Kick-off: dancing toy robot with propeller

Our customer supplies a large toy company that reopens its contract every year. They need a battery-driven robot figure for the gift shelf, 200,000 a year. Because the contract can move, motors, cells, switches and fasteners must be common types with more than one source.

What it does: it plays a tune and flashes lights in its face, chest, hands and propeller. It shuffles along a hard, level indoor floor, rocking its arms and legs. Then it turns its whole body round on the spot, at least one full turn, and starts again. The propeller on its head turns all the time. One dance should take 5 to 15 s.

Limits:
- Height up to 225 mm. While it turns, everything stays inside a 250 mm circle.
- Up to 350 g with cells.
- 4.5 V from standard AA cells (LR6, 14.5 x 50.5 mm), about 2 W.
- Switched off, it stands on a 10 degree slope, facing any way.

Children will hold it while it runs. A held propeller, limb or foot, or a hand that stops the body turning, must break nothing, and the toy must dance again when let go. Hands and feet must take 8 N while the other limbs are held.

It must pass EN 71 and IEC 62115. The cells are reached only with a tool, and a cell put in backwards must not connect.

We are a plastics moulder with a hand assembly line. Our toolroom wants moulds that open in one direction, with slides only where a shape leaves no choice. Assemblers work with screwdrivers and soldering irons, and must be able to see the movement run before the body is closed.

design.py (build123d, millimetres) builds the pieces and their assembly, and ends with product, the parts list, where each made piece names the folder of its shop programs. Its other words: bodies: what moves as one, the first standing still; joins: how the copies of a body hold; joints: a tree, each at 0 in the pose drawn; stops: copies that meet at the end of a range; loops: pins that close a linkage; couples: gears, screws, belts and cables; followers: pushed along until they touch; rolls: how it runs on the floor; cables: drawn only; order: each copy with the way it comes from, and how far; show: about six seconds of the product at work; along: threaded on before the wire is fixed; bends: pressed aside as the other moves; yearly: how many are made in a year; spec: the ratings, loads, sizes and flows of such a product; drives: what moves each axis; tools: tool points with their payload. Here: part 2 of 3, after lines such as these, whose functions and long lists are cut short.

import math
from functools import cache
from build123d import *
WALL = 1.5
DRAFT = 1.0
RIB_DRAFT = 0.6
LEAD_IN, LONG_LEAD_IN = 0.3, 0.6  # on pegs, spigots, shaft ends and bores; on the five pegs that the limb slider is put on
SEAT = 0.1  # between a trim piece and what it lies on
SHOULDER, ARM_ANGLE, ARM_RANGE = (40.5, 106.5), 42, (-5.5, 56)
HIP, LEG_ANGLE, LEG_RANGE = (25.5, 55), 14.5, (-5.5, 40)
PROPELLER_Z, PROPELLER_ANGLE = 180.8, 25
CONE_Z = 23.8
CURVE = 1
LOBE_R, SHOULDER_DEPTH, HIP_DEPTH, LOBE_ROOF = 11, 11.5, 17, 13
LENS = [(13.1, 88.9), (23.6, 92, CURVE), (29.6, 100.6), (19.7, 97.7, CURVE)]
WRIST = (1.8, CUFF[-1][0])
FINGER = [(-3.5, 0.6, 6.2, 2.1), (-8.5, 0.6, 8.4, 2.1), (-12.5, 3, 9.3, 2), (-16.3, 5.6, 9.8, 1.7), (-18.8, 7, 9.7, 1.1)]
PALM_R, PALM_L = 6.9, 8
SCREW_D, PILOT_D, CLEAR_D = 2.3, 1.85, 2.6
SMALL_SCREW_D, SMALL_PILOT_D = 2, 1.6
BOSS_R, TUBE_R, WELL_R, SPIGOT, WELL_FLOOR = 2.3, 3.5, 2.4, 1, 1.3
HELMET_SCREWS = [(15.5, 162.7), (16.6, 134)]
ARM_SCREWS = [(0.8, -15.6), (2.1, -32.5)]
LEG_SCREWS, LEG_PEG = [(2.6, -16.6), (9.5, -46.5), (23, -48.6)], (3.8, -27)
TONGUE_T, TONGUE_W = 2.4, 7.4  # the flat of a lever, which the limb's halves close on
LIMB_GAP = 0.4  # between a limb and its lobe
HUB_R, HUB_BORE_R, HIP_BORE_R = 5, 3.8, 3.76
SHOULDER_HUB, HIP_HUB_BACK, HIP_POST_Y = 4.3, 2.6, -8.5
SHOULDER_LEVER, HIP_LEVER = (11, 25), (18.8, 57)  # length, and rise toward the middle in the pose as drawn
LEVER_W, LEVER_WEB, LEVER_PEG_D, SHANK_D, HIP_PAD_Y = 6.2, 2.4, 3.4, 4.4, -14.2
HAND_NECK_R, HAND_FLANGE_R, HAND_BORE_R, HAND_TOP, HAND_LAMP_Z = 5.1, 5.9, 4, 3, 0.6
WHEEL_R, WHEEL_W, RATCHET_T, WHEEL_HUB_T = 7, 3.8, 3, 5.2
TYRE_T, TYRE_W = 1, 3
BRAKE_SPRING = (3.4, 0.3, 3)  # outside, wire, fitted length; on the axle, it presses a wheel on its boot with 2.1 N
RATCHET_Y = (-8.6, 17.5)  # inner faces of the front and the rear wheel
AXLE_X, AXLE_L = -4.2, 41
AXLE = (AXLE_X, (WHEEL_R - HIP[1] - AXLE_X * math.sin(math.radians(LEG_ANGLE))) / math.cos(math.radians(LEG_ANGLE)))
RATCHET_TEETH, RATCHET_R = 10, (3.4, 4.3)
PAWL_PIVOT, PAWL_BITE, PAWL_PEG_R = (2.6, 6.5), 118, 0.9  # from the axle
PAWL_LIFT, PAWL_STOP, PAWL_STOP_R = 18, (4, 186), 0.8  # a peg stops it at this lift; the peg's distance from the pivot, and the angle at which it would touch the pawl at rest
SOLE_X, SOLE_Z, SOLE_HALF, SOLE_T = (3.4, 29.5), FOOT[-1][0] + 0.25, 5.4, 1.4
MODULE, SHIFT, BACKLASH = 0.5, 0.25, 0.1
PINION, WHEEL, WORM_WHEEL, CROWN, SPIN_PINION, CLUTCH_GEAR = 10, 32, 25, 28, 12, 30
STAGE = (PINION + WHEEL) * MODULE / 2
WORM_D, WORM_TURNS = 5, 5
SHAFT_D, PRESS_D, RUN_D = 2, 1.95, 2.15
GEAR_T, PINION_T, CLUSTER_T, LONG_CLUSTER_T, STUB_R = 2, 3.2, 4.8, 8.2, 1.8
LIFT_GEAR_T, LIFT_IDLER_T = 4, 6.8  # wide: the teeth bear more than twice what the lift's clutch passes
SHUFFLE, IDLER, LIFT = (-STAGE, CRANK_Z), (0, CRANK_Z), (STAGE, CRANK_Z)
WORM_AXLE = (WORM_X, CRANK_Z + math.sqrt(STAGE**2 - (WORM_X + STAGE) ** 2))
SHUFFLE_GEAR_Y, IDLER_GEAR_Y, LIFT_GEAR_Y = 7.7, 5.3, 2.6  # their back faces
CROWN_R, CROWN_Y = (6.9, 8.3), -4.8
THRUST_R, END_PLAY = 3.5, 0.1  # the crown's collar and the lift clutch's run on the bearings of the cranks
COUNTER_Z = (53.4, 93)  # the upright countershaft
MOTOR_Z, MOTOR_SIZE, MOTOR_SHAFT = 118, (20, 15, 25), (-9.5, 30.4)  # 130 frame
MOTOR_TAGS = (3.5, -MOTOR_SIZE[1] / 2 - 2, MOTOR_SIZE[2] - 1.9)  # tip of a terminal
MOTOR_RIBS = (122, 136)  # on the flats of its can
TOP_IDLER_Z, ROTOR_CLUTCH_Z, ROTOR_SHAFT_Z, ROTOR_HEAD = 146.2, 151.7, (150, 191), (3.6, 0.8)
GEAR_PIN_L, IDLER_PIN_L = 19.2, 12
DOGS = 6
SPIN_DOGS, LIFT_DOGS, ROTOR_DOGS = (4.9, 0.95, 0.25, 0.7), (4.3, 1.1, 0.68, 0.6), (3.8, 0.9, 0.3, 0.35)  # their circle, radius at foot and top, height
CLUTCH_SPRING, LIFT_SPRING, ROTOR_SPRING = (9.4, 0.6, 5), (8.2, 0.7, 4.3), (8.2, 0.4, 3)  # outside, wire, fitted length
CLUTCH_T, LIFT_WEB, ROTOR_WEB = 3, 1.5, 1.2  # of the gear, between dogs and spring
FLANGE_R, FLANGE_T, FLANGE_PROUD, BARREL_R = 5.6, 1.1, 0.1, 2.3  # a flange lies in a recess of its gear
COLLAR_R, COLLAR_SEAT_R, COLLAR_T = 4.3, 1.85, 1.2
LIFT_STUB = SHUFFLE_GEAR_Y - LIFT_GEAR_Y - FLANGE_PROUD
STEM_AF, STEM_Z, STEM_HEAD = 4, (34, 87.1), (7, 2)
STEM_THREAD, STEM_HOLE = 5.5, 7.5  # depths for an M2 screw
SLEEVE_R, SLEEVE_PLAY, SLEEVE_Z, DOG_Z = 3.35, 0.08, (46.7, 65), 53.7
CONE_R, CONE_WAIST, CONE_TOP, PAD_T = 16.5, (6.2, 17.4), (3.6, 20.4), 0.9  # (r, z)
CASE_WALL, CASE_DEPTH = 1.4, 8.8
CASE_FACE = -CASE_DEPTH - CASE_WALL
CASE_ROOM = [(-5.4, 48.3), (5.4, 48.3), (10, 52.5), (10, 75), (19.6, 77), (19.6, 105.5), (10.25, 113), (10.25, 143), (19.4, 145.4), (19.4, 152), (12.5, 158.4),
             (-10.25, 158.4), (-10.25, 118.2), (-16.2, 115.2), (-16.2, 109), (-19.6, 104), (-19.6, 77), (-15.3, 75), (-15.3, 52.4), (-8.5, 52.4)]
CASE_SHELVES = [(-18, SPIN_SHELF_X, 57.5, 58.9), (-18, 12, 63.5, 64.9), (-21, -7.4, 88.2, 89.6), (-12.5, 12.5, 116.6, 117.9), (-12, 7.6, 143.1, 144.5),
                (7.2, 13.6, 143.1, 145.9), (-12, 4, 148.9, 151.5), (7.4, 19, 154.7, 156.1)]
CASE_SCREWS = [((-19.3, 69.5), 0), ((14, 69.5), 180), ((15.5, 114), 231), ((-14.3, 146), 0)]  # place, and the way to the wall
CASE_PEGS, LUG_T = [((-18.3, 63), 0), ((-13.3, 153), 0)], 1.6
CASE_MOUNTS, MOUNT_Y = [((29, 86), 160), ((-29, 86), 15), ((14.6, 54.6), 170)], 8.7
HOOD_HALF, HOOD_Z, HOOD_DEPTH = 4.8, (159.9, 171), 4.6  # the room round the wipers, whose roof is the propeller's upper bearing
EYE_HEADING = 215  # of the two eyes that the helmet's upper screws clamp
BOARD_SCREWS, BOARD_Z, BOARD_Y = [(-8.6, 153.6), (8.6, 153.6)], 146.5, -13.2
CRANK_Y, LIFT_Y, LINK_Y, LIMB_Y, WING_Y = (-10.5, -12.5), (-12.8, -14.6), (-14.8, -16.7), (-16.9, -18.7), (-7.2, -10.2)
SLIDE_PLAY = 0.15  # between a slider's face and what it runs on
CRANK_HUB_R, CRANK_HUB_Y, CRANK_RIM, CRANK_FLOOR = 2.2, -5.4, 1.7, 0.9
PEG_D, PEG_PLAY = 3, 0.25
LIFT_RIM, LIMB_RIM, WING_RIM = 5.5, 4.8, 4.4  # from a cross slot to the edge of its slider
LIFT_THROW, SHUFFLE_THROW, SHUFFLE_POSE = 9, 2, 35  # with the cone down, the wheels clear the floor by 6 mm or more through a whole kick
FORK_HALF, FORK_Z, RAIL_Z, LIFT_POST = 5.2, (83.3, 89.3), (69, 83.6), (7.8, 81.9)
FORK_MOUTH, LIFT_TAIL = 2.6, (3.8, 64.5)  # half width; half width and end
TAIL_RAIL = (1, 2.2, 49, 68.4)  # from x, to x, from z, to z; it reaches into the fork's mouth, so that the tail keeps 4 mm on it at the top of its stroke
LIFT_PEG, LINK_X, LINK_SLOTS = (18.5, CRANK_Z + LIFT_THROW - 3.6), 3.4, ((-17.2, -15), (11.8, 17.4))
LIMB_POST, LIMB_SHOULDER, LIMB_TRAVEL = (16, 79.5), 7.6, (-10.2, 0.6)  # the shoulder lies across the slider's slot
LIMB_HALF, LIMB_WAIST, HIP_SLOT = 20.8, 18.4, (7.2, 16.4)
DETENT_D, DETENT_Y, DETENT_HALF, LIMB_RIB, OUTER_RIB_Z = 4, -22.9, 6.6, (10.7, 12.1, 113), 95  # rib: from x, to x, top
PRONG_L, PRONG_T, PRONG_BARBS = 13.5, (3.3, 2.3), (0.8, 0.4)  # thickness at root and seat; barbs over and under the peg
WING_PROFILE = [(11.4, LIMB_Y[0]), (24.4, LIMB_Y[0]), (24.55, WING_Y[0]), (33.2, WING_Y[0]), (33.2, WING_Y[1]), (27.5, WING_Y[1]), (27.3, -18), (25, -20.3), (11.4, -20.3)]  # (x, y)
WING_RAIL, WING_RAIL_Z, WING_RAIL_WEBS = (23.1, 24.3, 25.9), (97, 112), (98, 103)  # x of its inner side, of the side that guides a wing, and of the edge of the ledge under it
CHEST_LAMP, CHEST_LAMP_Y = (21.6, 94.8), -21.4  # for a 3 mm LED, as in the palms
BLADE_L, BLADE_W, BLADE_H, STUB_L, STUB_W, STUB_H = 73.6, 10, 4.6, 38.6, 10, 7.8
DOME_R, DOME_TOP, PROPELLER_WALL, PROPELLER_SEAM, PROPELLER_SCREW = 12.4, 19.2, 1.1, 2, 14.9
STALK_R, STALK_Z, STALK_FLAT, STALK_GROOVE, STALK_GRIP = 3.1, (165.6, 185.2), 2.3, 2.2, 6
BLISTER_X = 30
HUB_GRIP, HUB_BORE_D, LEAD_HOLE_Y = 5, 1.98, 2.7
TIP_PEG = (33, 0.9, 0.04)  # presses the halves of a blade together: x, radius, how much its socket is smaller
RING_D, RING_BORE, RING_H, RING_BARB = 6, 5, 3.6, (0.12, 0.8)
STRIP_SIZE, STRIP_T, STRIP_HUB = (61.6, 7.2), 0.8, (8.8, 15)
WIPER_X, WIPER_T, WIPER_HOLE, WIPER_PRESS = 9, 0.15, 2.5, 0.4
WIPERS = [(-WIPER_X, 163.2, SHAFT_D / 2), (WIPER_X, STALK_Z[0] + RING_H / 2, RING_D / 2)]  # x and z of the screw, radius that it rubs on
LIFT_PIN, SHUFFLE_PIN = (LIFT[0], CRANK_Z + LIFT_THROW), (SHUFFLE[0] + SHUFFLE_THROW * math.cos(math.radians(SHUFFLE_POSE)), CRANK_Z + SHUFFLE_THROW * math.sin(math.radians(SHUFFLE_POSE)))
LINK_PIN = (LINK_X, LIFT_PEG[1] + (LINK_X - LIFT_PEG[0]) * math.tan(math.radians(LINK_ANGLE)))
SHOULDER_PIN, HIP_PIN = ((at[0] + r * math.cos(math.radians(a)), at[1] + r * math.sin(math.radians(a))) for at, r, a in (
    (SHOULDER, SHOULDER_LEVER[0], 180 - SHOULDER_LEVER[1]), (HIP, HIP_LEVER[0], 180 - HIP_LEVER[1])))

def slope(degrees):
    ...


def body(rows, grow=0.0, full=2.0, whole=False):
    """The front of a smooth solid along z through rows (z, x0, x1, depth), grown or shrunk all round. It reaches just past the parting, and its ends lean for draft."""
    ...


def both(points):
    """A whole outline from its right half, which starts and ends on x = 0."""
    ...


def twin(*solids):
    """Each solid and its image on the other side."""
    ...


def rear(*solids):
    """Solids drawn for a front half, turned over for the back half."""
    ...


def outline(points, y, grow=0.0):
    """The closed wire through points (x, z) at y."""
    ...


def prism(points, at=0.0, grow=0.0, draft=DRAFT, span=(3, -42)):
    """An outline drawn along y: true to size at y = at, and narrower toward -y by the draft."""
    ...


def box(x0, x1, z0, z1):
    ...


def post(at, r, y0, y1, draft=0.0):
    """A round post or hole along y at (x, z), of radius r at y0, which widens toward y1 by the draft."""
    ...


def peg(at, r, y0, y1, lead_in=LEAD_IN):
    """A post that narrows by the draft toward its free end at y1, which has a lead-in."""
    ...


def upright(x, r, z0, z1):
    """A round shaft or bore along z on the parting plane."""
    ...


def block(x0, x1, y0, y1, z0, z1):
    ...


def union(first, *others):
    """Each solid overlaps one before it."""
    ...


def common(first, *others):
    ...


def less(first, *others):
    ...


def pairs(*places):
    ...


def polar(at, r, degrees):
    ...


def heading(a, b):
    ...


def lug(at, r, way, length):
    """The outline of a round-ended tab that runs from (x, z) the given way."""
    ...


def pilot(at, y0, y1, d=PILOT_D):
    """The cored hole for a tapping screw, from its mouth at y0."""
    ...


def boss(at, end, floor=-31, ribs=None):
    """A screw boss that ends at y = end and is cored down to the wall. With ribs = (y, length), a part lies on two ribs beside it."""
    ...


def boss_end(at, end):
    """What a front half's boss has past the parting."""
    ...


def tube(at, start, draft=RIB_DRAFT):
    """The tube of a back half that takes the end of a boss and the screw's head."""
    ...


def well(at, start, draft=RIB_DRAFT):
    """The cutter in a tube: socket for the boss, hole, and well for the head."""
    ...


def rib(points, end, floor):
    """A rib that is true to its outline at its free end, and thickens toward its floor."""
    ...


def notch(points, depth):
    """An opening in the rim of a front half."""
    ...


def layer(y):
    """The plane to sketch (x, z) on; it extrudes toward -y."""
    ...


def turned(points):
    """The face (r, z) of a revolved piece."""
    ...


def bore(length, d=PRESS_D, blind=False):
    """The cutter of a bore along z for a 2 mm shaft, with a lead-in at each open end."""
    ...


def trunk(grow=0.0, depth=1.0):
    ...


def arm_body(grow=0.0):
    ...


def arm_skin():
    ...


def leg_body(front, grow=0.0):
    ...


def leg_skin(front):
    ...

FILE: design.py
def make_chest_lens_right():
    """With a flange behind the chest plate and a socket for its lamp."""
    with BuildPart() as lens:
        add(common(prism(LENS, -27, 1.1, span=(-16, -40)), trunk(SEAT - 0.06)))
        add(common(prism(LENS, -27, -0.45, span=(-17, -40)), trunk(1.3)))
        add(block(LENS[2][0] + 0.7, 40, -40, 0, 80, 110), mode=Mode.SUBTRACT)
        with BuildPart(mode=Mode.SUBTRACT):
            add(trunk(-1.2))
            add(less(post(CHEST_LAMP, 2.6, CHEST_LAMP_Y - 1, -33, RIB_DRAFT), post(CHEST_LAMP, 1.54, -20, -34)), mode=Mode.SUBTRACT)
    return lens.part


def mirrored(piece):
    with BuildPart() as image:
        mirror(piece, about=Plane.YZ)
    return image.part


def make_chest_lens_left():
    return mirrored(make_chest_lens_right())


# ---------------------------------------------------------------- Arms


def lobe_socket():
    """The round gap between a limb and its lobe."""
    return post((0, 0), LOBE_R + LIMB_GAP - 0.05, 3, -30, RIB_DRAFT)


def wrist_notch():
    """For the hand's neck and its key."""
    x, z = WRIST
    return union(upright(x, HAND_NECK_R + 0.1, z - 1, z + 1.9), notch(box(x, x + HAND_FLANGE_R + 0.1, z - 0.9, z + 1.8), 0.9))


def make_arm_front_right():
    with BuildPart() as arm:
        add(arm_skin())
        with BuildPart(mode=Mode.SUBTRACT):
            add(arm_body(-WALL))
            add([boss(at, 0, -16, (-TONGUE_T / 2, TONGUE_W)) for at in ARM_SCREWS], mode=Mode.SUBTRACT)
        add([lobe_socket(), wrist_notch()], mode=Mode.SUBTRACT)
        add([boss_end(at, TONGUE_T / 2 + SPIGOT) for at in ARM_SCREWS])
    return arm.part


def make_arm_back_right():
    with BuildPart() as arm:
        add(rear(arm_skin()))
        with BuildPart(mode=Mode.SUBTRACT):
            add(rear(arm_body(-WALL)))
            add([tube(at, TONGUE_T / 2) for at in ARM_SCREWS], mode=Mode.SUBTRACT)
        add([*rear(lobe_socket(), wrist_notch()), *[well(at, TONGUE_T / 2) for at in ARM_SCREWS]], mode=Mode.SUBTRACT)
    return arm.part


def make_arm_front_left():
    return mirrored(make_arm_front_right())


def make_arm_back_left():
    return mirrored(make_arm_back_right())


def make_hand():
    """From the wrist along -z: a hollow palm with a socket for its lamp, and a blade of fingers."""
    top, seat = HAND_TOP, HAND_LAMP_Z - 1
    with BuildPart() as hand:
        revolve(turned([(0, top), (HAND_FLANGE_R, top), (HAND_FLANGE_R, 1.85), (HAND_NECK_R, 1.7), (HAND_NECK_R, 0), (PALM_R, -0.3), (PALM_R - 1.6, -5.2, CURVE), (0, -PALM_L)]), Axis.Z)
        add(body(FINGER, whole=True))
        add(block(HAND_NECK_R - 0.5, HAND_FLANGE_R - 0.1, -0.8, 0.8, -0.5, 2))  # key
        revolve(turned([(0, top), (HAND_BORE_R, top), (HAND_BORE_R - 0.1, -3.2), (2.5, -5.2), (2.4, seat), (1.45, seat), (1.45, -5.2), (0, -6.2)]), Axis.Z, mode=Mode.SUBTRACT)
    return hand.part


def lever_pin(lever, pose):
    """Where a lever's pin lies in its limb's frame."""
    return polar((0, 0), lever[0], 180 - lever[1] - pose)


def bar(a, b, width):
    """The face of a round-ended bar from a to b."""
    way = heading(a, b)
    ends = [[polar(at, width / 2, turn - 90), (*polar(at, width / 2, turn), CURVE), polar(at, width / 2, turn + 90)] for at, turn in ((b, way), (a, way + 180))]
    return Plane.XZ.to_local_coords(Face(outline(ends[0] + ends[1], 0)))


def long_peg(at, root, shoulder, end):
    return union(post(at, SHANK_D / 2, root, shoulder, -RIB_DRAFT), peg(at, LEVER_PEG_D / 2, shoulder, end, LONG_LEAD_IN))


def make_shoulder_lever():
    """Alike on both sides, so it has its pin front and back"""
    pin = lever_pin(SHOULDER_LEVER, ARM_ANGLE)
    with BuildPart() as lever:
        with BuildSketch(layer(0)):
            add([bar((0, 0), ARM_SCREWS[0], TONGUE_W), bar(*ARM_SCREWS, TONGUE_W), bar((0, 0), pin, LEVER_W)])
            with Locations(*ARM_SCREWS):
                Circle(BOSS_R + 0.08, mode=Mode.SUBTRACT)
        extrude(amount=TONGUE_T / 2, both=True)
        add([post((0, 0), HUB_R + 0.05, 0, way * SHOULDER_HUB, -RIB_DRAFT) for way in (1, -1)])
        add([long_peg(pin, 0, way * (WING_Y[0] + 0.4), way * (WING_Y[1] - LONG_LEAD_IN)) for way in (1, -1)])
        add([rib(lug(pin, LEVER_WEB / 2, heading(pin, (0, 0)), SHOULDER_LEVER[0]), way * (SHOULDER_HUB - 0.2), 0) for way in (1, -1)])
        add([post((0, 0), HUB_BORE_R - 0.02, 0, way * 5, RIB_DRAFT) for way in (1, -1)], mode=Mode.SUBTRACT)
    return lever.part


# ---------------------------------------------------------------- Legs


def boot_notch(front):
    """For a wheel and the sole."""
    reach = abs(RATCHET_Y[not front]) + RATCHET_T + WHEEL_W + 0.4
    sole = notch(box(AXLE[0], SOLE_X[1] + 0.15, -57, -52.4), SOLE_HALF + 0.15)
    return union(post(AXLE, WHEEL_R + 0.5, -reach, 2, RIB_DRAFT), sole)


def axle_boss(front):
    """Reaches into the wheel, keeps it on the axle, and carries the axle's end."""
    return post(AXLE, 2.3, -abs(RATCHET_Y[not front]) - WHEEL_HUB_T, -32, RIB_DRAFT)


def axle_seat(front):
    """The blind hole in that boss, with a lead-in."""
    start, end = abs(RATCHET_Y[not front]) + WHEEL_HUB_T, abs(sum(RATCHET_Y) / 2 + (-1 if front else 1) * AXLE_L / 2)
    seat = SHAFT_D / 2 + 0.05
    return union(post(AXLE, seat, -start, -end - 0.2), post(AXLE, seat - 0.1, -start - LEAD_IN - 0.1, 0.1 - start, 45))


def make_leg_front_right():
    with BuildPart() as leg:
        add(leg_skin(True))
        with BuildPart(mode=Mode.SUBTRACT):
            add(union(leg_body(True, -WALL), boot_notch(True)))
            add([axle_boss(True), *[boss(at, 0, -22, (-TONGUE_T / 2, TONGUE_W)) for at in (*LEG_SCREWS, LEG_PEG)]], mode=Mode.SUBTRACT)
        add([lobe_socket(), axle_seat(True)], mode=Mode.SUBTRACT)
        add([boss_end(at, TONGUE_T / 2 + SPIGOT) for at in (*LEG_SCREWS, LEG_PEG)])
    return leg.part


def make_leg_back_right():
    with BuildPart() as leg:
        add(rear(leg_skin(False)))
        with BuildPart(mode=Mode.SUBTRACT):
            add(rear(union(leg_body(False, -WALL), boot_notch(False))))
            add([*rear(axle_boss(False)), *[tube(at, TONGUE_T / 2) for at in LEG_SCREWS]], mode=Mode.SUBTRACT)
            add(less(tube(LEG_PEG, TONGUE_T / 2), post(LEG_PEG, BOSS_R + 0.1, 0, 35, -RIB_DRAFT)), mode=Mode.SUBTRACT)
        add([*rear(lobe_socket(), axle_seat(False)), *[well(at, TONGUE_T / 2) for at in LEG_SCREWS]], mode=Mode.SUBTRACT)
    return leg.part


def make_leg_front_left():
    return mirrored(make_leg_front_right())


def make_leg_back_left():
    return mirrored(make_leg_back_right())


def make_hip_lever_right():
    """Its arm lies in front of the gearbox, its tongue in the leg"""
    pin = lever_pin(HIP_LEVER, LEG_ANGLE)
    with BuildPart() as lever:
        with BuildSketch(layer(0)):
            add([bar((0, 0), LEG_SCREWS[0], TONGUE_W), bar(LEG_SCREWS[0], LEG_PEG, TONGUE_W)])
            with Locations(LEG_SCREWS[0], LEG_PEG):
                Circle(BOSS_R + 0.08, mode=Mode.SUBTRACT)
        extrude(amount=TONGUE_T / 2, both=True)
        with BuildSketch(layer(CRANK_Y[0])):
            add([bar((0, 0), pin, SHANK_D + 1), bar((0, 0), (pin[0] / 2, pin[1] / 2), 2 * HUB_R - 1)])
        extrude(amount=CRANK_Y[0] - CRANK_Y[1])
        add([hip_hub_half(way) for way in (1, -1)])
        add(rib(lug(pin, SHANK_D / 2 + 0.2, heading(pin, (0, 0)), HIP_LEVER[0] - HUB_R - 1.2), HIP_PAD_Y, CRANK_Y[1]))
        add(long_peg(pin, HIP_PAD_Y, LIMB_Y[0] + 0.4, LIMB_Y[1] - LONG_LEAD_IN))
        add([post((0, 0), HIP_BORE_R, HIP_HUB_BACK, CRANK_Y[1], -RIB_DRAFT), pilot(pin, CRANK_Y[0], HIP_PAD_Y - 1)], mode=Mode.SUBTRACT)  # the pin's foot is cored out
    return lever.part


def hip_hub_half(way):
    """The hub leans away from the arm above its axis (way 1), and away from the tongue below."""
    wide = CRANK_Y[1] if way > 0 else HIP_HUB_BACK
    return common(post((0, 0), HUB_R + 0.1, wide, CRANK_Y[1] + HIP_HUB_BACK - wide, -RIB_DRAFT), block(-9, 9, -20, 20, *sorted((0, 9 * way))))


def make_hip_lever_left():
    return mirrored(make_hip_lever_right())


def boot_sole(way):
    """Closes the boot, spaces the wheels, and carries the pawl on a webbed post, outward (way 1) or inward of the axle; a peg keeps the pawl from flipping over"""
    pivot, stop = ((AXLE[0] + way * x, AXLE[1] + z) for x, z in (PAWL_PIVOT, polar(PAWL_PIVOT, PAWL_STOP[0], PAWL_STOP[1] - PAWL_LIFT)))
    rear_wheel = RATCHET_Y[1]
    with BuildPart() as sole:
        with BuildSketch(layer(0)):
            add([bar(AXLE, LEG_SCREWS[1], TONGUE_W), bar(*LEG_SCREWS[1:], TONGUE_W), bar(AXLE, pivot, 3.8), bar(pivot, stop, 3.2)])
            with Locations(((SOLE_X[0] + LEG_SCREWS[2][0]) / 2, SOLE_Z + 3)):
                Rectangle(LEG_SCREWS[2][0] - SOLE_X[0], 5)
            with Locations(*LEG_SCREWS[1:]):
                Circle(BOSS_R + 0.08, mode=Mode.SUBTRACT)
        extrude(amount=TONGUE_T / 2, both=True)
        tread = prism(box(*SOLE_X, SOLE_Z, SOLE_Z + SOLE_T), 0, draft=RIB_DRAFT, span=(0, -SOLE_HALF))
        add([tread, *rear(tread)])
        add(rib(lug(AXLE, 0.65, heading(AXLE, pivot), math.dist(AXLE, pivot)), rear_wheel - BRAKE_SPRING[2] - 1, 0))
        add([post(AXLE, 2.5, 0, y - math.copysign(BRAKE_SPRING[2], y), -RIB_DRAFT) for y in RATCHET_Y])
        add(union(post(pivot, 1.75, 0, rear_wheel, -RIB_DRAFT), peg(pivot, PAWL_PEG_R, rear_wheel, rear_wheel + RATCHET_T - 0.3)))
        add(rib(lug(stop, PAWL_STOP_R + 0.1, heading(stop, pivot), PAWL_STOP[0]), rear_wheel - 0.5, 0))
        add(peg(stop, PAWL_STOP_R, rear_wheel - 0.5, rear_wheel + RATCHET_T - 0.3))
        add([post(AXLE, RUN_D / 2, 0, y, RIB_DRAFT) for y in RATCHET_Y], mode=Mode.SUBTRACT)
    return sole.part


def make_sole_right():
    return boot_sole(-1)


def make_sole_left():
    return mirrored(boot_sole(1))


def make_foot_wheel():
    """Along z from its ratchet"""
    rim, web, face, pitch = WHEEL_R - TYRE_T, RATCHET_T + 1.3, RATCHET_T + WHEEL_W, 360 / RATCHET_TEETH
    with BuildPart() as wheel:
        with BuildSketch():
            Polygon(*[polar((0, 0), r, pitch * k + turn) for k in range(RATCHET_TEETH) for r, turn in ((RATCHET_R[0], 0), (RATCHET_R[1], 3), (RATCHET_R[1], 7))], align=None)
        extrude(amount=RATCHET_T)
        revolve(turned([(0, RATCHET_T), (rim + 0.4, RATCHET_T), (rim + 0.4, face - TYRE_W), (rim, face - TYRE_W), (rim, face), (rim - 1.1, face),
                        (rim - 1.2, web), (2.5, web), (2.4, WHEEL_HUB_T), (0, WHEEL_HUB_T)]), Axis.Z)
        add(bore(WHEEL_HUB_T, RUN_D), mode=Mode.SUBTRACT)
    return wheel.part


def make_tyre():
    """Stretched on the wheel's rim, between its flange and the boot's wall."""
    return coil(2 * WHEEL_R, TYRE_T + 0.05, TYRE_W)


def make_brake_spring():
    return coil(*BRAKE_SPRING)


def make_pawl():
    """Lies on the ratchet by its weight, so that its wheel rolls one way only and the shuffle carries the toy along"""
    tip = Vector(polar((0, 0), RATCHET_R[0] + 0.1, PAWL_BITE - 2)) - Vector(PAWL_PIVOT)
    with BuildPart() as pawl:
        with BuildSketch():
            Circle(PAWL_PEG_R + 1)
            Polygon((tip.X, tip.Y), (0, -0.2), (-0.6, 1.6), (tip.X - 0.65, tip.Y + 1.1), align=None)
            Circle(PAWL_PEG_R + 0.1, mode=Mode.SUBTRACT)
        extrude(amount=RATCHET_T - 0.6)
    return pawl.part


# ---------------------------------------------------------------- Gearbox


def case_body(grow=0.0):
    """A front half; grow = -CASE_WALL gives the room inside."""
    return prism(CASE_ROOM, 0, CASE_WALL + grow, span=(1 if grow else 0, CASE_FACE - grow))


def hood(start=0.0):
    """Stands on the case, and is open at both sides for the wipers."""
    return prism(box(-HOOD_HALF, HOOD_HALF, HOOD_Z[0] - 1, HOOD_Z[1] + CASE_WALL), span=(start, -HOOD_DEPTH - CASE_WALL))


def case_shell():
    """A front half before it is hollowed: the hood, and a rib in front of it."""
    return union(case_body(), hood(), rib(box(-0.6, 0.6, HOOD_Z[0] - 1, HOOD_Z[1] - 3), CASE_FACE + 1, -HOOD_DEPTH - 1))


def case_notches():
    """Where the sleeve leaves the case, and the propeller's way: through the roof, between the wipers, and its stalk's bearing."""
    gap = common(hood(1), prism(box(-9, 9, *HOOD_Z), span=(1, -HOOD_DEPTH)))
    return [upright(0, SLEEVE_R + SLEEVE_PLAY, 45, CASE_ROOM[0][1] + 0.2), upright(0, RUN_D / 2 + 0.25, 157.5, 161), gap, upright(0, STALK_R + 0.17, HOOD_Z[1] - 1, HOOD_Z[1] + 2)]


def case_room(pins, start, end):
    """The room of a front half, less its shelves with their half bearings and the bosses of the gear pins, whose bores go to y = end."""
    seats = [(0, SLEEVE_R + SLEEVE_PLAY, 63, 65.4), (-STAGE, RUN_D / 2, 57, 90), (0, 3.08, 116, 118.4), (0, 5.08, 142.6, 145), (STAGE, RUN_D / 2, 144.1, 156.5), (0, RUN_D / 2, 149.9, 152)]
    shelves = [rib(box(*shelf), 0, CASE_FACE) for shelf in CASE_SHELVES]
    shelves += [rib(box(-8, 8, z, z + 1.1), -MOTOR_SIZE[1] / 2 - 0.03, CASE_FACE) for z in MOTOR_RIBS]
    room = case_body(-CASE_WALL).cut(*shelves).cut(*[post(at, 2.1, start, CASE_FACE, RIB_DRAFT) for at in pins])
    return [room, *[upright(*seat) for seat in seats], *[post(at, RUN_D / 2, start + 0.1, end) for at in pins]]


def wing_rail():
    """A wing of the limb slider lies on its ledge and runs along its fence; a lug and two webs tie it to the case."""
    (inner, fence, edge), (low, high) = WING_RAIL, WING_RAIL_Z
    ledge = rib(box(inner - 0.2, edge, low - 0.2, high + 0.2), WING_Y[0] + SLIDE_PLAY, 0)
    webs = [rib(box(20, inner + 0.3, z, z + 1.2), WING_Y[1] + 1, 0) for z in WING_RAIL_WEBS]
    return union(ledge, rib(box(inner, fence, low, high), WING_Y[1], WING_Y[0] + 1), prism(box(16, fence, low + 0.5, high - 3), span=(0, -LUG_T)), *webs)


def limb_post():
    """Stands in a slot of the limb slider, which lies on its shoulder under a washer head."""
    x, z = LIMB_POST
    shoulder = rib(box(x - LIMB_SHOULDER / 2, x + LIMB_SHOULDER / 2, z - 0.7, z + 0.7), LIMB_Y[0] + SLIDE_PLAY, CASE_FACE + 0.1)
    return union(peg(LIMB_POST, BOSS_R + 0.09, CASE_FACE + 0.1, LIMB_Y[1] - SLIDE_PLAY), shoulder)


def make_gearbox_front():
    slot_z = (FORK_Z[0] - 2 * LIFT_THROW - 0.5, FORK_Z[1] + 0.5)
    with BuildPart() as case:
        add(case_shell())
        add([prism(lug(at, BOSS_R + 0.2, way, 3.6), span=(0, -LUG_T)) for at, way in CASE_SCREWS] + [prism(lug(at, 2, way, 2.6), span=(0, -LUG_T)) for at, way in CASE_PEGS])
        add(twin(wing_rail(), limb_post()))
        for cutter in (*case_room([WORM_AXLE, IDLER], -6, -CASE_DEPTH - 0.4), *case_notches()):
            add(cutter, mode=Mode.SUBTRACT)
        add([post(at, THRUST_R, CRANK_HUB_Y - END_PLAY, -CASE_DEPTH - 0.5, RIB_DRAFT) for at in (SHUFFLE, LIFT)])  # bearings of the cranks
        add(twin(rib(box(FORK_HALF + 0.3, FORK_HALF + 1.6, *RAIL_Z), LIFT_Y[1], CASE_FACE + 0.1)))  # rails of the lift slider
        add([post(at, BOSS_R - 0.1, LIFT_Y[1] - SLIDE_PLAY, CASE_FACE + 0.1, RIB_DRAFT) for at in pairs(LIFT_POST)])
        add([post(at, r, BOARD_Y, CASE_FACE + 0.1, RIB_DRAFT) for at, r in ((BOARD_SCREWS[0], BOSS_R), (BOARD_SCREWS[1], BOSS_R), ((0, BOARD_Z), 1.2))])
        add([post(at, CRANK_HUB_R + 0.08, CASE_FACE - 0.5, -4, RIB_DRAFT) for at in (SHUFFLE, LIFT)], mode=Mode.SUBTRACT)
        add([*[pilot(at, LIFT_Y[1] - 1, -8) for at in (*pairs(LIFT_POST), *BOARD_SCREWS)], *[pilot(at, LIMB_Y[1] - 0.3, CASE_FACE - 1) for at in pairs(LIMB_POST)]], mode=Mode.SUBTRACT)
        with BuildSketch(layer(-CASE_DEPTH + 0.3)):
            with Locations((0, sum(slot_z) / 2)):  # slot of the fork, with a tongue under the tail's rails
                Rectangle(2 * FORK_HALF + 0.4, slot_z[1] - slot_z[0])
            with Locations((0, slot_z[0])):
                Rectangle(2 * TAIL_RAIL[1] + 0.15, 2 * (TAIL_RAIL[3] - slot_z[0]) + 0.15, mode=Mode.SUBTRACT)
            with Locations((0, MOTOR_Z + MOTOR_TAGS[2])):  # window of the motor's terminals
                RectangleRounded(12, 3, 1)
        extrude(amount=CASE_WALL + 0.3, mode=Mode.SUBTRACT)
        add(twin(rib(box(*TAIL_RAIL), LIFT_Y[0] + SLIDE_PLAY, CASE_FACE + 0.1)))
        add([post(at, CLEAR_D / 2, 1, -LUG_T - 1) for at, _ in CASE_SCREWS] + [post(at, 0.97, 1, -LUG_T - 1) for at, _ in CASE_PEGS], mode=Mode.SUBTRACT)
    return case.part


def make_gearbox_back():
    """Its three cups sit over the ends of the torso's bosses, and two eyes reach to the helmet's upper screws."""
    with BuildPart() as case:
        add(rear(case_shell()))
        add(rear(*[prism(lug(at, BOSS_R - 0.1, way, 3.6), span=(0, -7)) for at, way in CASE_SCREWS], *[prism(lug(at, 2, way, 2.6), span=(0, -LUG_T)) for at, way in CASE_PEGS]))
        add(rear(*[prism(lug(at, TUBE_R + 0.3, way, abs(at[0]) - 11), span=(0, -LUG_T)) for at, way in CASE_MOUNTS]))
        add([post(at, TUBE_R + 0.2, 0, MOUNT_Y + SPIGOT, -RIB_DRAFT) for at, _ in CASE_MOUNTS])
        add(rear(*twin(prism(lug(HELMET_SCREWS[0], TUBE_R + 0.1, EYE_HEADING, 8), span=(0, -LUG_T)))))
        for x, z, r in WIPERS:
            add(rear(prism(lug((x, z), BOSS_R + 0.2, -90, z - 159), span=(0, -LUG_T))))
            add([post((x, z), BOSS_R, 0, y, -RIB_DRAFT) for y in (WIPER_PRESS - r, 6.4 - r)])
        for cutter in rear(*case_room([WORM_AXLE, IDLER, SHUFFLE, LIFT], -SHUFFLE_GEAR_Y - 0.2, CASE_FACE - 0.1), *case_notches()):
            add(cutter, mode=Mode.SUBTRACT)
        add([peg(at, 0.9, 0, -LUG_T) for at, _ in CASE_PEGS])
        add([pilot(at[:2], 8, -4, PILOT_D + 0.1) for at in (*[at for at, _ in CASE_SCREWS], *WIPERS)], mode=Mode.SUBTRACT)
        add([union(post(at, WELL_R, MOUNT_Y - WALL, -1, RIB_DRAFT), post(at, CLEAR_D / 2, 5, 10), post(at, BOSS_R + 0.08, MOUNT_Y, MOUNT_Y + 2)) for at, _ in CASE_MOUNTS], mode=Mode.SUBTRACT)
        add([post(at, BOSS_R + 0.08, -1, LUG_T + 1) for at in pairs(HELMET_SCREWS[0])], mode=Mode.SUBTRACT)
    return case.part


def teeth(count, shift=0.0, backlash=BACKLASH):
    """The face of a 20 degree involute gear, with a tooth on +x."""
    pressure, pitch_r = math.radians(20), count * MODULE / 2
    base, root, tip = pitch_r * math.cos(pressure), pitch_r - MODULE * (1.25 - shift), pitch_r + MODULE * (1 + shift)
    low, thick = max(base, root), MODULE * (math.pi / 2 + 2 * shift * math.tan(pressure)) - backlash / 2

    def half(r):
        roll = math.acos(base / max(r, base))
        return math.degrees(thick / 2 / pitch_r + math.tan(pressure) - pressure - math.tan(roll) + roll)

    flank = ([(root,)] if low > root + 0.03 else []) + [(low,), ((low + tip) / 2, CURVE), (tip,)]
    points = [(*polar((0, 0), r, 360 * k / count + way * half(r)), *mark) for k in range(count) for way in (-1, 1) for r, *mark in flank[::-way]]
    return Plane.XZ.to_local_coords(Face(outline(points, 0)))


def gear(*rings):
    """Rings (face, width) one on another, on a bore that is pressed on its shaft."""
    with BuildPart() as piece:
        z = 0
        for face, width in rings:
            with BuildSketch(Plane.XY.offset(z)):
                add(face)
            extrude(amount=width)
            z += width
        add(bore(z), mode=Mode.SUBTRACT)
    return piece.part


def make_pinion():
    return gear((teeth(PINION, SHIFT), PINION_T))


def make_spin_pinion():
    return gear((teeth(SPIN_PINION, SHIFT), CLUTCH_T + 0.9))


def make_cluster_gear():
    return gear((teeth(WHEEL, -SHIFT), GEAR_T), (teeth(PINION, SHIFT), CLUSTER_T - GEAR_T))


def make_lift_idler():
    """A stub on its back runs on the case."""
    stub = SHUFFLE_GEAR_Y - IDLER_GEAR_Y
    return gear((Face(Wire.make_circle(STUB_R)), stub), (teeth(WHEEL, -SHIFT), GEAR_T), (teeth(PINION, SHIFT), LIFT_IDLER_T - GEAR_T))


def make_propeller_idler():
    return gear((teeth(WHEEL, -SHIFT), GEAR_T), (teeth(PINION, SHIFT), LONG_CLUSTER_T - GEAR_T))


def make_worm_wheel():
    return gear((teeth(PINION, SHIFT), SHUFFLE_GEAR_Y - GEAR_T / 2), (teeth(WORM_WHEEL, backlash=2.4 * BACKLASH), GEAR_T))


def make_worm():
    """One right-hand start, about its middle, where its crest is on +x."""
    lead, root, tip = math.pi * MODULE, WORM_D / 2 - 1.25 * MODULE, WORM_D / 2 + MODULE
    half = lambda r: 360 / lead * (lead / 4 - BACKLASH / 4 - (r - WORM_D / 2) * slope(20))
    flank = [root + (tip - root) * k / 4 for k in range(5)]
    side = [(*polar((0, 0), r, -half(r)), *([CURVE] if 0 < k < 4 else [])) for k, r in enumerate(flank)]
    section = side + [(tip, 0, CURVE)] + [(x, -y, *mark) for x, y, *mark in side[::-1]] + [(-root, 0, CURVE)]
    turn = Solid.extrude_linear_with_rotation(Plane.XZ.to_local_coords(Face(outline(section, 0))), (0, 0, 0), (0, 0, lead), 360).rotate(Axis.Z, 180 * WORM_TURNS)
    with BuildPart() as worm:
        add([turn.moved(Location((0, 0, lead * (k - WORM_TURNS / 2)))) for k in range(WORM_TURNS)])
        with Locations((0, 0, -lead * WORM_TURNS / 2)):
            add(bore(lead * WORM_TURNS), mode=Mode.SUBTRACT)
    return worm.part


def make_crown_gear():
    """Teeth up. Each tooth is thinned toward the rim as the pinion's flank asks. Its hub butts on the cluster gear, and its collar takes the teeth's thrust to the case."""
    axis, pinion_r, pressure = -CROWN_Y, PINION * MODULE / 2, math.radians(20)
    root, tip = pinion_r + MODULE * (1.3 + SHIFT), pinion_r - MODULE * (0.95 - SHIFT)
    sections = []
    for r in CROWN_R:
        rolling = r * PINION / CROWN
        lean = math.acos(pinion_r * math.cos(pressure) / rolling)
        gap = rolling * (MODULE * (math.pi / 2 + 2 * SHIFT * math.tan(pressure)) / 2 / pinion_r + math.tan(pressure) - pressure - math.tan(lean) + lean)
        half = lambda h: math.pi * r / CROWN - gap + (h - rolling) * math.tan(lean) - BACKLASH / 2
        sections.append(Wire.make_polygon([(r, way * half(h), axis - h) for way, h in ((-1, root), (1, root), (1, tip), (-1, tip))]))
    collar, end = CRANK_HUB_Y - CROWN_Y, SHUFFLE_GEAR_Y - CLUSTER_T - CROWN_Y
    with BuildPart() as crown:
        revolve(turned([(0, collar), (THRUST_R, collar), (THRUST_R, 0), (CROWN_R[1] + 0.2, 0), (CROWN_R[1] + 0.2, axis - root), (STUB_R + 0.1, axis - root), (STUB_R, end), (0, end)]), Axis.Z)
        with PolarLocations(0, CROWN):
            add(Solid.make_loft(sections, ruled=True))
        with Locations((0, 0, collar)):
            add(bore(end - collar), mode=Mode.SUBTRACT)
    return crown.part


def dogs(size, z, play=0.0):
    circle, foot, top, height = size
    return [Solid.make_cone(foot + play, top + play, height + play, Plane((*polar((0, 0), circle, 360 * k / DOGS), z))) for k in range(DOGS)]


def dog_sleeve(size, web, spring, stub=0.0):
    """Along z from its flange: pressed on its shaft, it carries a loose gear, a spring and a collar."""
    shoulder = FLANGE_T + web + spring[2]
    end = shoulder + COLLAR_T
    back = [(0, -stub), (STUB_R - 0.06, -stub), (STUB_R, 0)] if stub else [(0, 0)]
    with BuildPart() as sleeve:
        revolve(turned([*back, (FLANGE_R, 0), (FLANGE_R, FLANGE_T), (BARREL_R, FLANGE_T), (BARREL_R - 0.06, shoulder), (COLLAR_SEAT_R, shoulder), (COLLAR_SEAT_R, end - LEAD_IN),
                        (COLLAR_SEAT_R - 0.15, end), (0, end)]), Axis.Z)
        add(dogs(size, FLANGE_T))
        with Locations((0, 0, -stub)):
            add(bore(stub + end), mode=Mode.SUBTRACT)
    return sleeve.part


def loose_gear(size, web, width):
    """Along z from its face on the flange's side. Its hub guides it on the sleeve, inside the spring."""
    seat, recess = FLANGE_T - FLANGE_PROUD, FLANGE_R + 0.3
    with BuildPart() as piece:
        with BuildSketch():
            add(teeth(WHEEL, -SHIFT))
            Circle(recess, mode=Mode.SUBTRACT)
        extrude(amount=width)
        with BuildSketch(Plane.XY.offset(seat)):
            Circle(recess + 0.5)
        extrude(amount=web)
        with BuildSketch(Plane.XY.offset(seat + web)):
            Circle(BARREL_R + 0.95)
        extrude(amount=1.4)
        Hole(BARREL_R + 0.08)
        add(dogs(size, seat, 0.02), mode=Mode.SUBTRACT)
    return piece.part


def make_lift_sleeve():
    """Its stub runs on the case, and the crank butts on its other end."""
    return dog_sleeve(LIFT_DOGS, LIFT_WEB, LIFT_SPRING, LIFT_STUB)


def make_lift_gear():
    """Slips at about 130 mN m, twice what the dance takes: 15 N at mid stroke, on a cone that is held or pushed or on a finger over it."""
    return loose_gear(LIFT_DOGS, LIFT_WEB, LIFT_GEAR_T)


def make_lift_spring():
    return coil(*LIFT_SPRING)


def make_rotor_sleeve():
    return dog_sleeve(ROTOR_DOGS, ROTOR_WEB, ROTOR_SPRING)


def make_spur_gear():
    """Slips at about 5 mN m, three times what the propeller takes: a held propeller adds an eighth of its stall torque to the motor's load."""
    return loose_gear(ROTOR_DOGS, ROTOR_WEB, FLANGE_T - FLANGE_PROUD + ROTOR_WEB)


def make_rotor_spring():
    return coil(*ROTOR_SPRING)

def make_spring_collar():
    """Pressed against the shoulder of the lift's or the rotor's sleeve; it is that shaft's thrust face."""
    with BuildPart() as collar:
        with BuildSketch():
            Circle(COLLAR_R)
            Circle(COLLAR_SEAT_R - 0.04, mode=Mode.SUBTRACT)
        extrude(amount=COLLAR_T)
    return collar.part


def hexagon(af, z0, z1, draft=0.0):
    """A hexagon bar or hole along z that is af across at z0."""
    ends = [Wire.make_polygon([(*polar((0, 0), (af + 2 * abs(z - z0) * slope(draft)) / math.sqrt(3), 60 * k), z) for k in range(6)]) for z in (z0, z1)]
    return Solid.make_loft(ends, ruled=True)


def make_sleeve():
    """Turns in the case; the stem slides in it. Its dogs are the driven half of the slip clutch."""
    (low, high), seat = SLEEVE_Z, DOG_Z + CLUTCH_T + CLUTCH_SPRING[2]
    with BuildPart() as sleeve:
        revolve(turned([(0, low), (SLEEVE_R, low), (SLEEVE_R, low + 1.8), (4.1, low + 1.8), (4.2, DOG_Z - 1.5), (5.95, DOG_Z - 1.5), (5.95, DOG_Z), (3.75, DOG_Z), (3.67, seat), (SLEEVE_R, seat), (SLEEVE_R, high), (0, high)]), Axis.Z)
        add(dogs(SPIN_DOGS, DOG_Z))
        add([hexagon(STEM_AF + SLEEVE_PLAY, DOG_Z - 0.7, z, RIB_DRAFT) for z in SLEEVE_Z], mode=Mode.SUBTRACT)
    return sleeve.part


def make_clutch_gear():
    """Loose on the sleeve; the spring presses its dimples on the dogs, and it slips at about 20 mN m, six times what the spin takes."""
    with BuildPart() as piece:
        with BuildSketch():
            add(teeth(CLUTCH_GEAR, -SHIFT))
            Circle(3.85, mode=Mode.SUBTRACT)
        extrude(amount=CLUTCH_T)
        add(dogs(SPIN_DOGS, 0, 0.02), mode=Mode.SUBTRACT)
    return piece.part


def make_clutch_collar():
    """Seats the spring; a shelf of the case lies over it."""
    with BuildPart() as collar:
        with BuildSketch():
            Circle(5.3)
            Circle(SLEEVE_R - 0.05, mode=Mode.SUBTRACT)
        extrude(amount=1.6)
    return collar.part


def coil(outside, wire, length):
    with BuildPart() as spring:
        with BuildSketch():
            Circle(outside / 2)
            Circle(outside / 2 - wire, mode=Mode.SUBTRACT)
        extrude(amount=length)
    return spring.part


def make_clutch_spring():
    return coil(*CLUTCH_SPRING)


def make_stem():
    """Hexagon, with a head for the fork and an M2 hole for the cone's screw."""
    length = STEM_Z[1] - STEM_Z[0]
    with BuildPart() as stem:
        add(hexagon(STEM_AF, 0, length - STEM_HEAD[1]))
        add(upright(0, STEM_HEAD[0] / 2, length - STEM_HEAD[1], length))
        fillet(stem.edges().filter_by(GeomType.CIRCLE), 0.3)
        revolve(turned([(0, 0), (1, 0), (1, STEM_THREAD), (0.8, STEM_THREAD), (0.8, STEM_HOLE - 0.5), (0, STEM_HOLE)]), Axis.Z, mode=Mode.SUBTRACT)
    return stem.part


def make_cone():
    """Its flank runs on into the crotch and pushes a finger aside; the lift's clutch limits that push at mid stroke, but not enough near the ends."""
    socket, roof = STEM_Z[0] - CONE_Z, CONE_WAIST[1] - 0.8
    with BuildPart() as cone:
        revolve(turned([(CONE_R, PAD_T), (CONE_R, 2.1), (15.5, 2.7), (12.5, 8.3, CURVE), CONE_WAIST, CONE_TOP, (1.15, CONE_TOP[1]), (1.15, socket - 1.6),
                        (3.8, socket - 1.6), (3.9, roof), (5, roof), (11.2, 7.6, CURVE), (13.7, 3), (14.2, 3), (14.2, PAD_T)]), Axis.Z)
        add(hexagon(STEM_AF + 0.04, socket, CONE_TOP[1] + 0.2, RIB_DRAFT), mode=Mode.SUBTRACT)
    return cone.part


def make_cone_pad():
    with BuildPart() as pad:
        revolve(turned([(12.7, 0), (CONE_R - 0.3, 0), (CONE_R - 0.3, PAD_T), (14.45, PAD_T), (14.45, 2.9), (12.8, 2.9)]), Axis.Z)
    return pad.part


def shaft(length):
    """Knurled where gears, cranks or wheels are pressed on."""
    with BuildPart() as piece:
        Cylinder(SHAFT_D / 2, length, align=(Align.CENTER, Align.CENTER, Align.MIN))
        chamfer(piece.edges().filter_by(GeomType.CIRCLE), LEAD_IN)
    return piece.part


def make_crank_shaft():
    return shaft(-CASE_FACE - CRANK_Y[1] - CRANK_FLOOR - 0.2)


def make_gear_pin():
    return shaft(GEAR_PIN_L)


def make_idler_pin():
    return shaft(IDLER_PIN_L)


def make_countershaft():
    return shaft(COUNTER_Z[1] - COUNTER_Z[0])


def make_propeller_shaft():
    """Its head keeps the propeller on, and takes the minus lead, which is soldered to it before the shaft goes in."""
    length, (head_d, head_t) = ROTOR_SHAFT_Z[1] - ROTOR_SHAFT_Z[0], ROTOR_HEAD
    with BuildPart() as piece:
        add(shaft(length))
        add(upright(0, head_d / 2, length - head_t, length))
        fillet(piece.edges().filter_by(GeomType.CIRCLE).group_by(Axis.Z)[-1], 0.3)
    return piece.part


def make_axle():
    return shaft(AXLE_L)


# ---------------------------------------------------------------- Cranks, sliders and link


def crank(throw, pin_end):
    """Along z from the end of its hub, which is its journal; the pin is on +x."""
    back, front, end = (CRANK_HUB_Y - y for y in (*CRANK_Y, pin_end))
    with BuildPart() as piece:
        revolve(turned([(0, 0), (CRANK_HUB_R - 0.05, 0), (CRANK_HUB_R, back), (throw + CRANK_RIM, back), (throw + CRANK_RIM, front), (0, front)]), Axis.Z)
        with Locations((throw, 0, front)):
            Cone(PEG_D / 2, PEG_D / 2 - (end - front) * slope(RIB_DRAFT), end - front, align=(Align.CENTER, Align.CENTER, Align.MIN))
        chamfer(piece.edges().group_by(Axis.Z)[-1], LEAD_IN)
        add(bore(front - CRANK_FLOOR, blind=True), mode=Mode.SUBTRACT)
    return piece.part


def make_lift_crank():
    return crank(LIFT_THROW, LIFT_Y[1] + 0.1)


def make_shuffle_crank():
    return crank(SHUFFLE_THROW, LINK_Y[1] + 0.1)


def fork_pocket(grow=0.0, front=LIFT_Y[1] - 1):
    """The T that holds the stem's head."""
    head, under, over = STEM_HEAD[0] / 2 + 0.25, STEM_Z[1] - STEM_HEAD[1] - 0.35, STEM_Z[1] + 0.05
    return prism(both([(0, FORK_Z[0] - 0.4), (FORK_MOUTH, FORK_Z[0] - 0.4), (FORK_MOUTH, under), (head, under), (head, over), (0, over)]), -3.5, grow, RIB_DRAFT, (6, front))


def make_lift_slider():
    """The toy's weight hangs on the fork, behind the plate. The tail lies on the case's rails, which its ribs straddle, and the washer heads hold the plate, so that it can't tilt."""
    (x, z), end, (tail, low), runner = LIFT_PIN, LIFT_PIN[0] + LIFT_THROW + 4, LIFT_TAIL, CASE_FACE - 0.25
    with BuildPart() as slider:
        with BuildSketch(layer(LIFT_Y[0])):
            flank = [(tail, low), (tail, FORK_Z[0] - 7), (FORK_HALF, FORK_Z[0] - 3)]
            Polygon(*[(-u, v) for u, v in flank[::-1]], *flank, (FORK_HALF, z - LIFT_RIM), (end, z - LIFT_RIM), (end, z + LIFT_RIM), (-FORK_HALF, z + LIFT_RIM), align=None)
            fillet(vertices(), 1.2)
            add(bar((x - LIFT_THROW, z), (x + LIFT_THROW, z), PEG_D + PEG_PLAY), mode=Mode.SUBTRACT)
        extrude(amount=LIFT_Y[0] - LIFT_Y[1])
        add(prism(box(-FORK_HALF, FORK_HALF, *FORK_Z), LIFT_Y[0], draft=-RIB_DRAFT, span=(4.4, LIFT_Y[0])))
        add(twin(rib(box(TAIL_RAIL[1] + 0.2, tail - 0.1, low + 0.9, FORK_Z[0] + 0.5), runner - 0.5, LIFT_Y[0])))
        add(rib(box(-3.6, -1.2, FORK_Z[1] - 0.5, z + LIFT_RIM - 0.5), runner, LIFT_Y[0]))  # runs on the case between the cranks
        add(fork_pocket(), mode=Mode.SUBTRACT)
        add(peg(LIFT_PEG, PEG_D / 2, LIFT_Y[1], LINK_Y[1] + 0.1))
    return slider.part


def make_link():
    """About its peg, which adds the motions of the lift slider (in the slot at -x) and of the shuffle crank (at +x)."""
    thick, height = LINK_Y[0] - LINK_Y[1], LINK_Y[0] - DETENT_Y
    with BuildPart() as link:
        with BuildSketch():
            add(bar((LINK_SLOTS[0][0], 0), (LINK_SLOTS[1][1], 0), PEG_D + 3.4))
            add([bar((a, 0), (b, 0), PEG_D + PEG_PLAY) for a, b in LINK_SLOTS], mode=Mode.SUBTRACT)
        extrude(amount=thick)
        tip = DETENT_D / 2 - (height - thick) * slope(RIB_DRAFT)
        revolve(turned([(0, thick), (DETENT_D / 2, thick), (tip, height - LONG_LEAD_IN), (tip - LONG_LEAD_IN, height), (0, height)]), Axis.Z)
        Cone(0.8, 0.7, height, align=(Align.CENTER, Align.CENTER, Align.MIN), mode=Mode.SUBTRACT)
    return link.part


def prong(way):
    """The outline of a prong of the detent: a seat between two barbs, and ramps that lead the peg back in."""
    seat, side, (over, under) = DETENT_D / 2 + 0.1, DETENT_D / 2 + 0.15, (DETENT_D / 2 - barb for barb in PRONG_BARBS)
    top, low = math.sqrt(seat**2 - over**2), -math.sqrt(seat**2 - under**2)
    points = [(side, -PRONG_L - 0.5), (side + PRONG_T[0], -PRONG_L - 0.5), (side + PRONG_T[1], 0), (side + 1.4, 6.2), (side + 0.2, 6.2), (over, top + 0.4), (over, top), (seat, 0, CURVE),
              (under, low), (under, low - 0.4), (side, -4.5)]
    return [(LINK_PIN[0] + way * x, LINK_PIN[1] + z, *mark) for x, z, *mark in points]


def make_limb_slider():
    """Slides on two posts and two rails of the gearbox, where it is engaged in view, and has a cross slot for each limb's lever. Two prongs hold the link's peg:
    they let go at about 15 N, over 1.5 times what the dance takes, when a limb is held or forced. The slots end with the stroke, so that the next one snaps the peg back in."""
    hip, shoulder, slot, root = HIP_PIN[1], SHOULDER_PIN[1], LEVER_PEG_D + PEG_PLAY, LINK_PIN[1] - PRONG_L
    inner, outer, top = LIMB_RIB
    with BuildPart() as slider:
        with BuildSketch(layer(LIMB_Y[0])):
            Polygon(*both([(0, hip - LIMB_RIM), (HIP_SLOT[1] + 0.6, hip - LIMB_RIM), (LIMB_HALF, hip - 1), (LIMB_HALF, 91), (LIMB_WAIST, 93.4), (LIMB_WAIST, shoulder + WING_RIM), (0, shoulder + WING_RIM)]), align=None)
            with Locations((LINK_X, root)):
                Rectangle(2 * DETENT_HALF, 40, align=(Align.CENTER, Align.MIN), mode=Mode.SUBTRACT)
            add([bar((x, z - LIMB_TRAVEL[1]), (x, z - LIMB_TRAVEL[0]), 2 * BOSS_R + 0.35) for x, z in pairs(LIMB_POST)], mode=Mode.SUBTRACT)
            add([bar((way * HIP_SLOT[0], hip), (way * HIP_SLOT[1], hip), slot) for way in (1, -1)], mode=Mode.SUBTRACT)
        extrude(amount=LIMB_Y[0] - LIMB_Y[1])
        frame = both([(0, root - PRONG_T[0]), (outer, root - PRONG_T[0]), (outer, top), (inner, top), (inner, root), (0, root)])
        add([prism(ribs, LIMB_Y[1], draft=RIB_DRAFT, span=(LIMB_Y[1], DETENT_Y)) for ribs in (frame, *[box(way * (LIMB_WAIST - 1.5), way * (LIMB_WAIST - 0.1), OUTER_RIB_Z, top) for way in (1, -1)])])
        for way in (1, -1):
            add([prism(prong(way), LIMB_Y[1], draft=0, span=LIMB_Y), prism(prong(way), LIMB_Y[1], draft=RIB_DRAFT, span=(LIMB_Y[1], DETENT_Y))])
        with BuildSketch(Plane.XY.offset(shoulder)):
            Polygon(*WING_PROFILE, align=None)
            mirror(about=Plane.YZ)
        extrude(amount=WING_RIM, both=True)
        with BuildSketch(Plane.YZ), Locations((0, shoulder)):  # draft of the wings, and a bevel under the torso's shoulders
            for way in (1, -1):
                Polygon((LIMB_Y[0], way * WING_RIM), (0, way * (WING_RIM + LIMB_Y[0] * slope(DRAFT))), (0, way * WING_RIM), align=None)
            with Locations((WING_PROFILE[-1][1], WING_RIM)):
                Rectangle(1.8, 1.8, rotation=45)
        extrude(amount=SHOULDER[0], both=True, mode=Mode.SUBTRACT)
        with BuildSketch(layer(WING_Y[0])):
            add([bar((way * (SHOULDER[0] - SHOULDER_LEVER[0] - 0.1), shoulder), (way * 36, shoulder), slot) for way in (1, -1)])
        extrude(amount=WING_Y[0] - WING_Y[1], mode=Mode.SUBTRACT)
    return slider.part


# ---------------------------------------------------------------- Propeller


def vane(length, width, z0, z1, edge, corner=4.0):
    """A rounded bar that narrows from z0 to its rounded edge at z1."""
    ends = []
    for z in (z0, z1):
        less_by = abs(z - z0) * slope(DRAFT)
        face = Face.make_rect(length - 2 * less_by, width - 2 * less_by, Plane.XY.offset(z))
        ends.append(face.fillet_2d(corner - less_by, face.vertices()).outer_wire())
    shape = Solid.make_loft(ends, ruled=True)
    return shape.fillet(edge, shape.edges().group_by(Axis.Z)[-1 if z1 > z0 else 0])


def propeller_body(top, grow=0.0):
    """The top or the bottom half."""
    seam, r = PROPELLER_SEAM + (0.3 if top else -0.3) * grow, DOME_R + grow
    heights = (BLADE_H + grow, STUB_H + grow) if top else (-grow, -grow)
    arms = [vane(length + 2 * grow, width + 2 * grow, seam, z, (1.9 if top else 1.5) + grow, 4 + grow) for (length, width), z in zip(((BLADE_L, BLADE_W), (STUB_W, STUB_L)), heights)]
    centre = (0, DOME_TOP - DOME_R + 0.1)
    profile = [polar(centre, r - 0.1, 3), (*polar(centre, r - 0.1, 45), CURVE), (0, DOME_TOP + grow)] if top else [(r - 0.03, 1.5), (r - 1.5 - grow, -grow), (0, -grow)]
    return union(Solid.revolve(turned([(0, seam), (r, seam), *profile]), 360, Axis.Z), *arms)


def propeller_screws():
    return [(0, way * PROPELLER_SCREW) for way in (1, -1)]


def make_propeller_top():
    with BuildPart() as top:
        add(propeller_body(True))
        with Locations(*[(way * BLISTER_X, 0, BLADE_H - 8.4) for way in (1, -1)]):
            add(common(Solid.make_sphere(9), block(-5, 5, -5, 5, 8, 10)))
        with BuildPart(mode=Mode.SUBTRACT):
            add(propeller_body(True, -PROPELLER_WALL))
            with BuildSketch(Plane.XY.offset(PROPELLER_SEAM)):
                with Locations(*propeller_screws()):
                    Circle(2)
                with GridLocations(2 * DOME_R + 2, 1, 2, 1):  # ribs on the lamp strip
                    Rectangle(1, BLADE_W)
                with GridLocations(2 * TIP_PEG[0], 1, 2, 1):
                    Circle(TIP_PEG[1] + 0.9)
            extrude(amount=STUB_H, taper=-RIB_DRAFT, mode=Mode.SUBTRACT)
        with BuildSketch(Plane.XY.offset(PROPELLER_SEAM)), Locations(*propeller_screws()):
            Circle(SMALL_PILOT_D / 2)
        extrude(amount=STUB_H - PROPELLER_SEAM - PROPELLER_WALL, mode=Mode.SUBTRACT)
        with BuildSketch(Plane.XY.offset(PROPELLER_SEAM)), GridLocations(2 * TIP_PEG[0], 1, 2, 1):
            Circle(TIP_PEG[1] - TIP_PEG[2])
        extrude(amount=BLADE_H - PROPELLER_SEAM - 0.8, mode=Mode.SUBTRACT)
    return top.part


def stalk_end(play=0.0):
    """The face of the stalk's top: round, with a flat."""
    r = STALK_R - 0.15 + play
    y = math.sqrt(r**2 - STALK_FLAT**2)
    return Plane.XZ.to_local_coords(Face(outline([(STALK_FLAT, y), (-r, 0, CURVE), (STALK_FLAT, -y)], 0)))


def make_propeller_bottom():
    """Its hub sits on the stalk's flat, under the shaft's head. A peg at each tip is pressed into the top half."""
    hub = STALK_Z[1] - PROPELLER_Z
    with BuildPart() as bottom:
        add(propeller_body(False))
        add(propeller_body(False, -PROPELLER_WALL), mode=Mode.SUBTRACT)
        with BuildSketch(Plane.XY.offset(PROPELLER_WALL)):
            Circle(STRIP_HUB[0] / 2 - 0.15)
        extrude(amount=hub, taper=RIB_DRAFT)
        with BuildSketch(Plane.XY.offset(hub + PROPELLER_WALL)):
            Circle(2.1)
        extrude(amount=HUB_GRIP - PROPELLER_WALL, taper=RIB_DRAFT)
        with BuildSketch(Plane.XY.offset(PROPELLER_WALL - 0.3)), Locations(*propeller_screws()):
            Circle(3.2)
        extrude(amount=PROPELLER_SEAM - PROPELLER_WALL + 0.3)
        with BuildSketch(Plane.XY.offset(PROPELLER_WALL)), GridLocations(2 * TIP_PEG[0], 1, 2, 1):
            Circle(TIP_PEG[1])
        extrude(amount=BLADE_H - PROPELLER_WALL - 0.9)
        chamfer(bottom.edges(Select.LAST).group_by(Axis.Z)[-1], LEAD_IN / 2)
        with BuildSketch():
            add(stalk_end(0.05))
        extrude(amount=hub, mode=Mode.SUBTRACT)
        with Locations((0, 0, hub)):
            add(bore(HUB_GRIP, HUB_BORE_D), mode=Mode.SUBTRACT)
        with BuildSketch(Plane.XY.offset(hub)), Locations((0, LEAD_HOLE_Y)):
            Circle(0.5)
        extrude(amount=PROPELLER_WALL, mode=Mode.SUBTRACT)
        with Locations(*[Location(at, (180, 0, 0)) for at in propeller_screws()]):
            CounterBoreHole(SMALL_SCREW_D / 2 + 0.1, 2.1, PROPELLER_SEAM / 2)
    return bottom.part


def make_stalk():
    """Carries the slip ring behind a barb, which the shaft locks, and the ring's lead in a groove."""
    seat, top, ring, (barb, nose) = PROPELLER_Z - STALK_Z[0], STALK_Z[1] - STALK_Z[0], RING_BORE / 2, RING_BARB
    with BuildPart() as stalk:
        revolve(turned([(0, -nose), (ring - 0.15, -nose), (ring + barb, -0.2), (ring + 0.01, 0), (ring + 0.05, RING_H), (STALK_R + 0.1, RING_H), (STALK_R - 0.03, seat), (0, seat)]), Axis.Z)
        with BuildSketch(Plane.XY.offset(seat)):
            add(stalk_end())
        extrude(amount=top - seat, taper=RIB_DRAFT)
        revolve(turned([(0, -nose), (PRESS_D / 2 + LEAD_IN, -nose), (PRESS_D / 2, LEAD_IN - nose), (PRESS_D / 2, STALK_GRIP), (1.08, STALK_GRIP), (1.22, top), (0, top)]), Axis.Z, mode=Mode.SUBTRACT)
        with BuildSketch(Plane.XY.offset(RING_H)), Locations((0, STALK_GROOVE + 1.15)):
            Rectangle(1, 2)
        extrude(amount=top, taper=-RIB_DRAFT, mode=Mode.SUBTRACT)
    return stalk.part


def make_slip_ring():
    return coil(RING_D, (RING_D - RING_BORE) / 2, RING_H)


# ---------------------------------------------------------------- Contacts and boards


def wiper_outline():
    """(x, y, corner radius) about its screw."""
    return [(-2.7, -2.7, 1.5), (2.7, -2.7, 1), (2.7, -1, 0.5), (WIPER_X + 2, -1, 0.5), (WIPER_X + 2, 1, 0.5), (2.7, 1, 0.5), (2.7, 2.7, 1), (-2.7, 2.7, 1.5)]
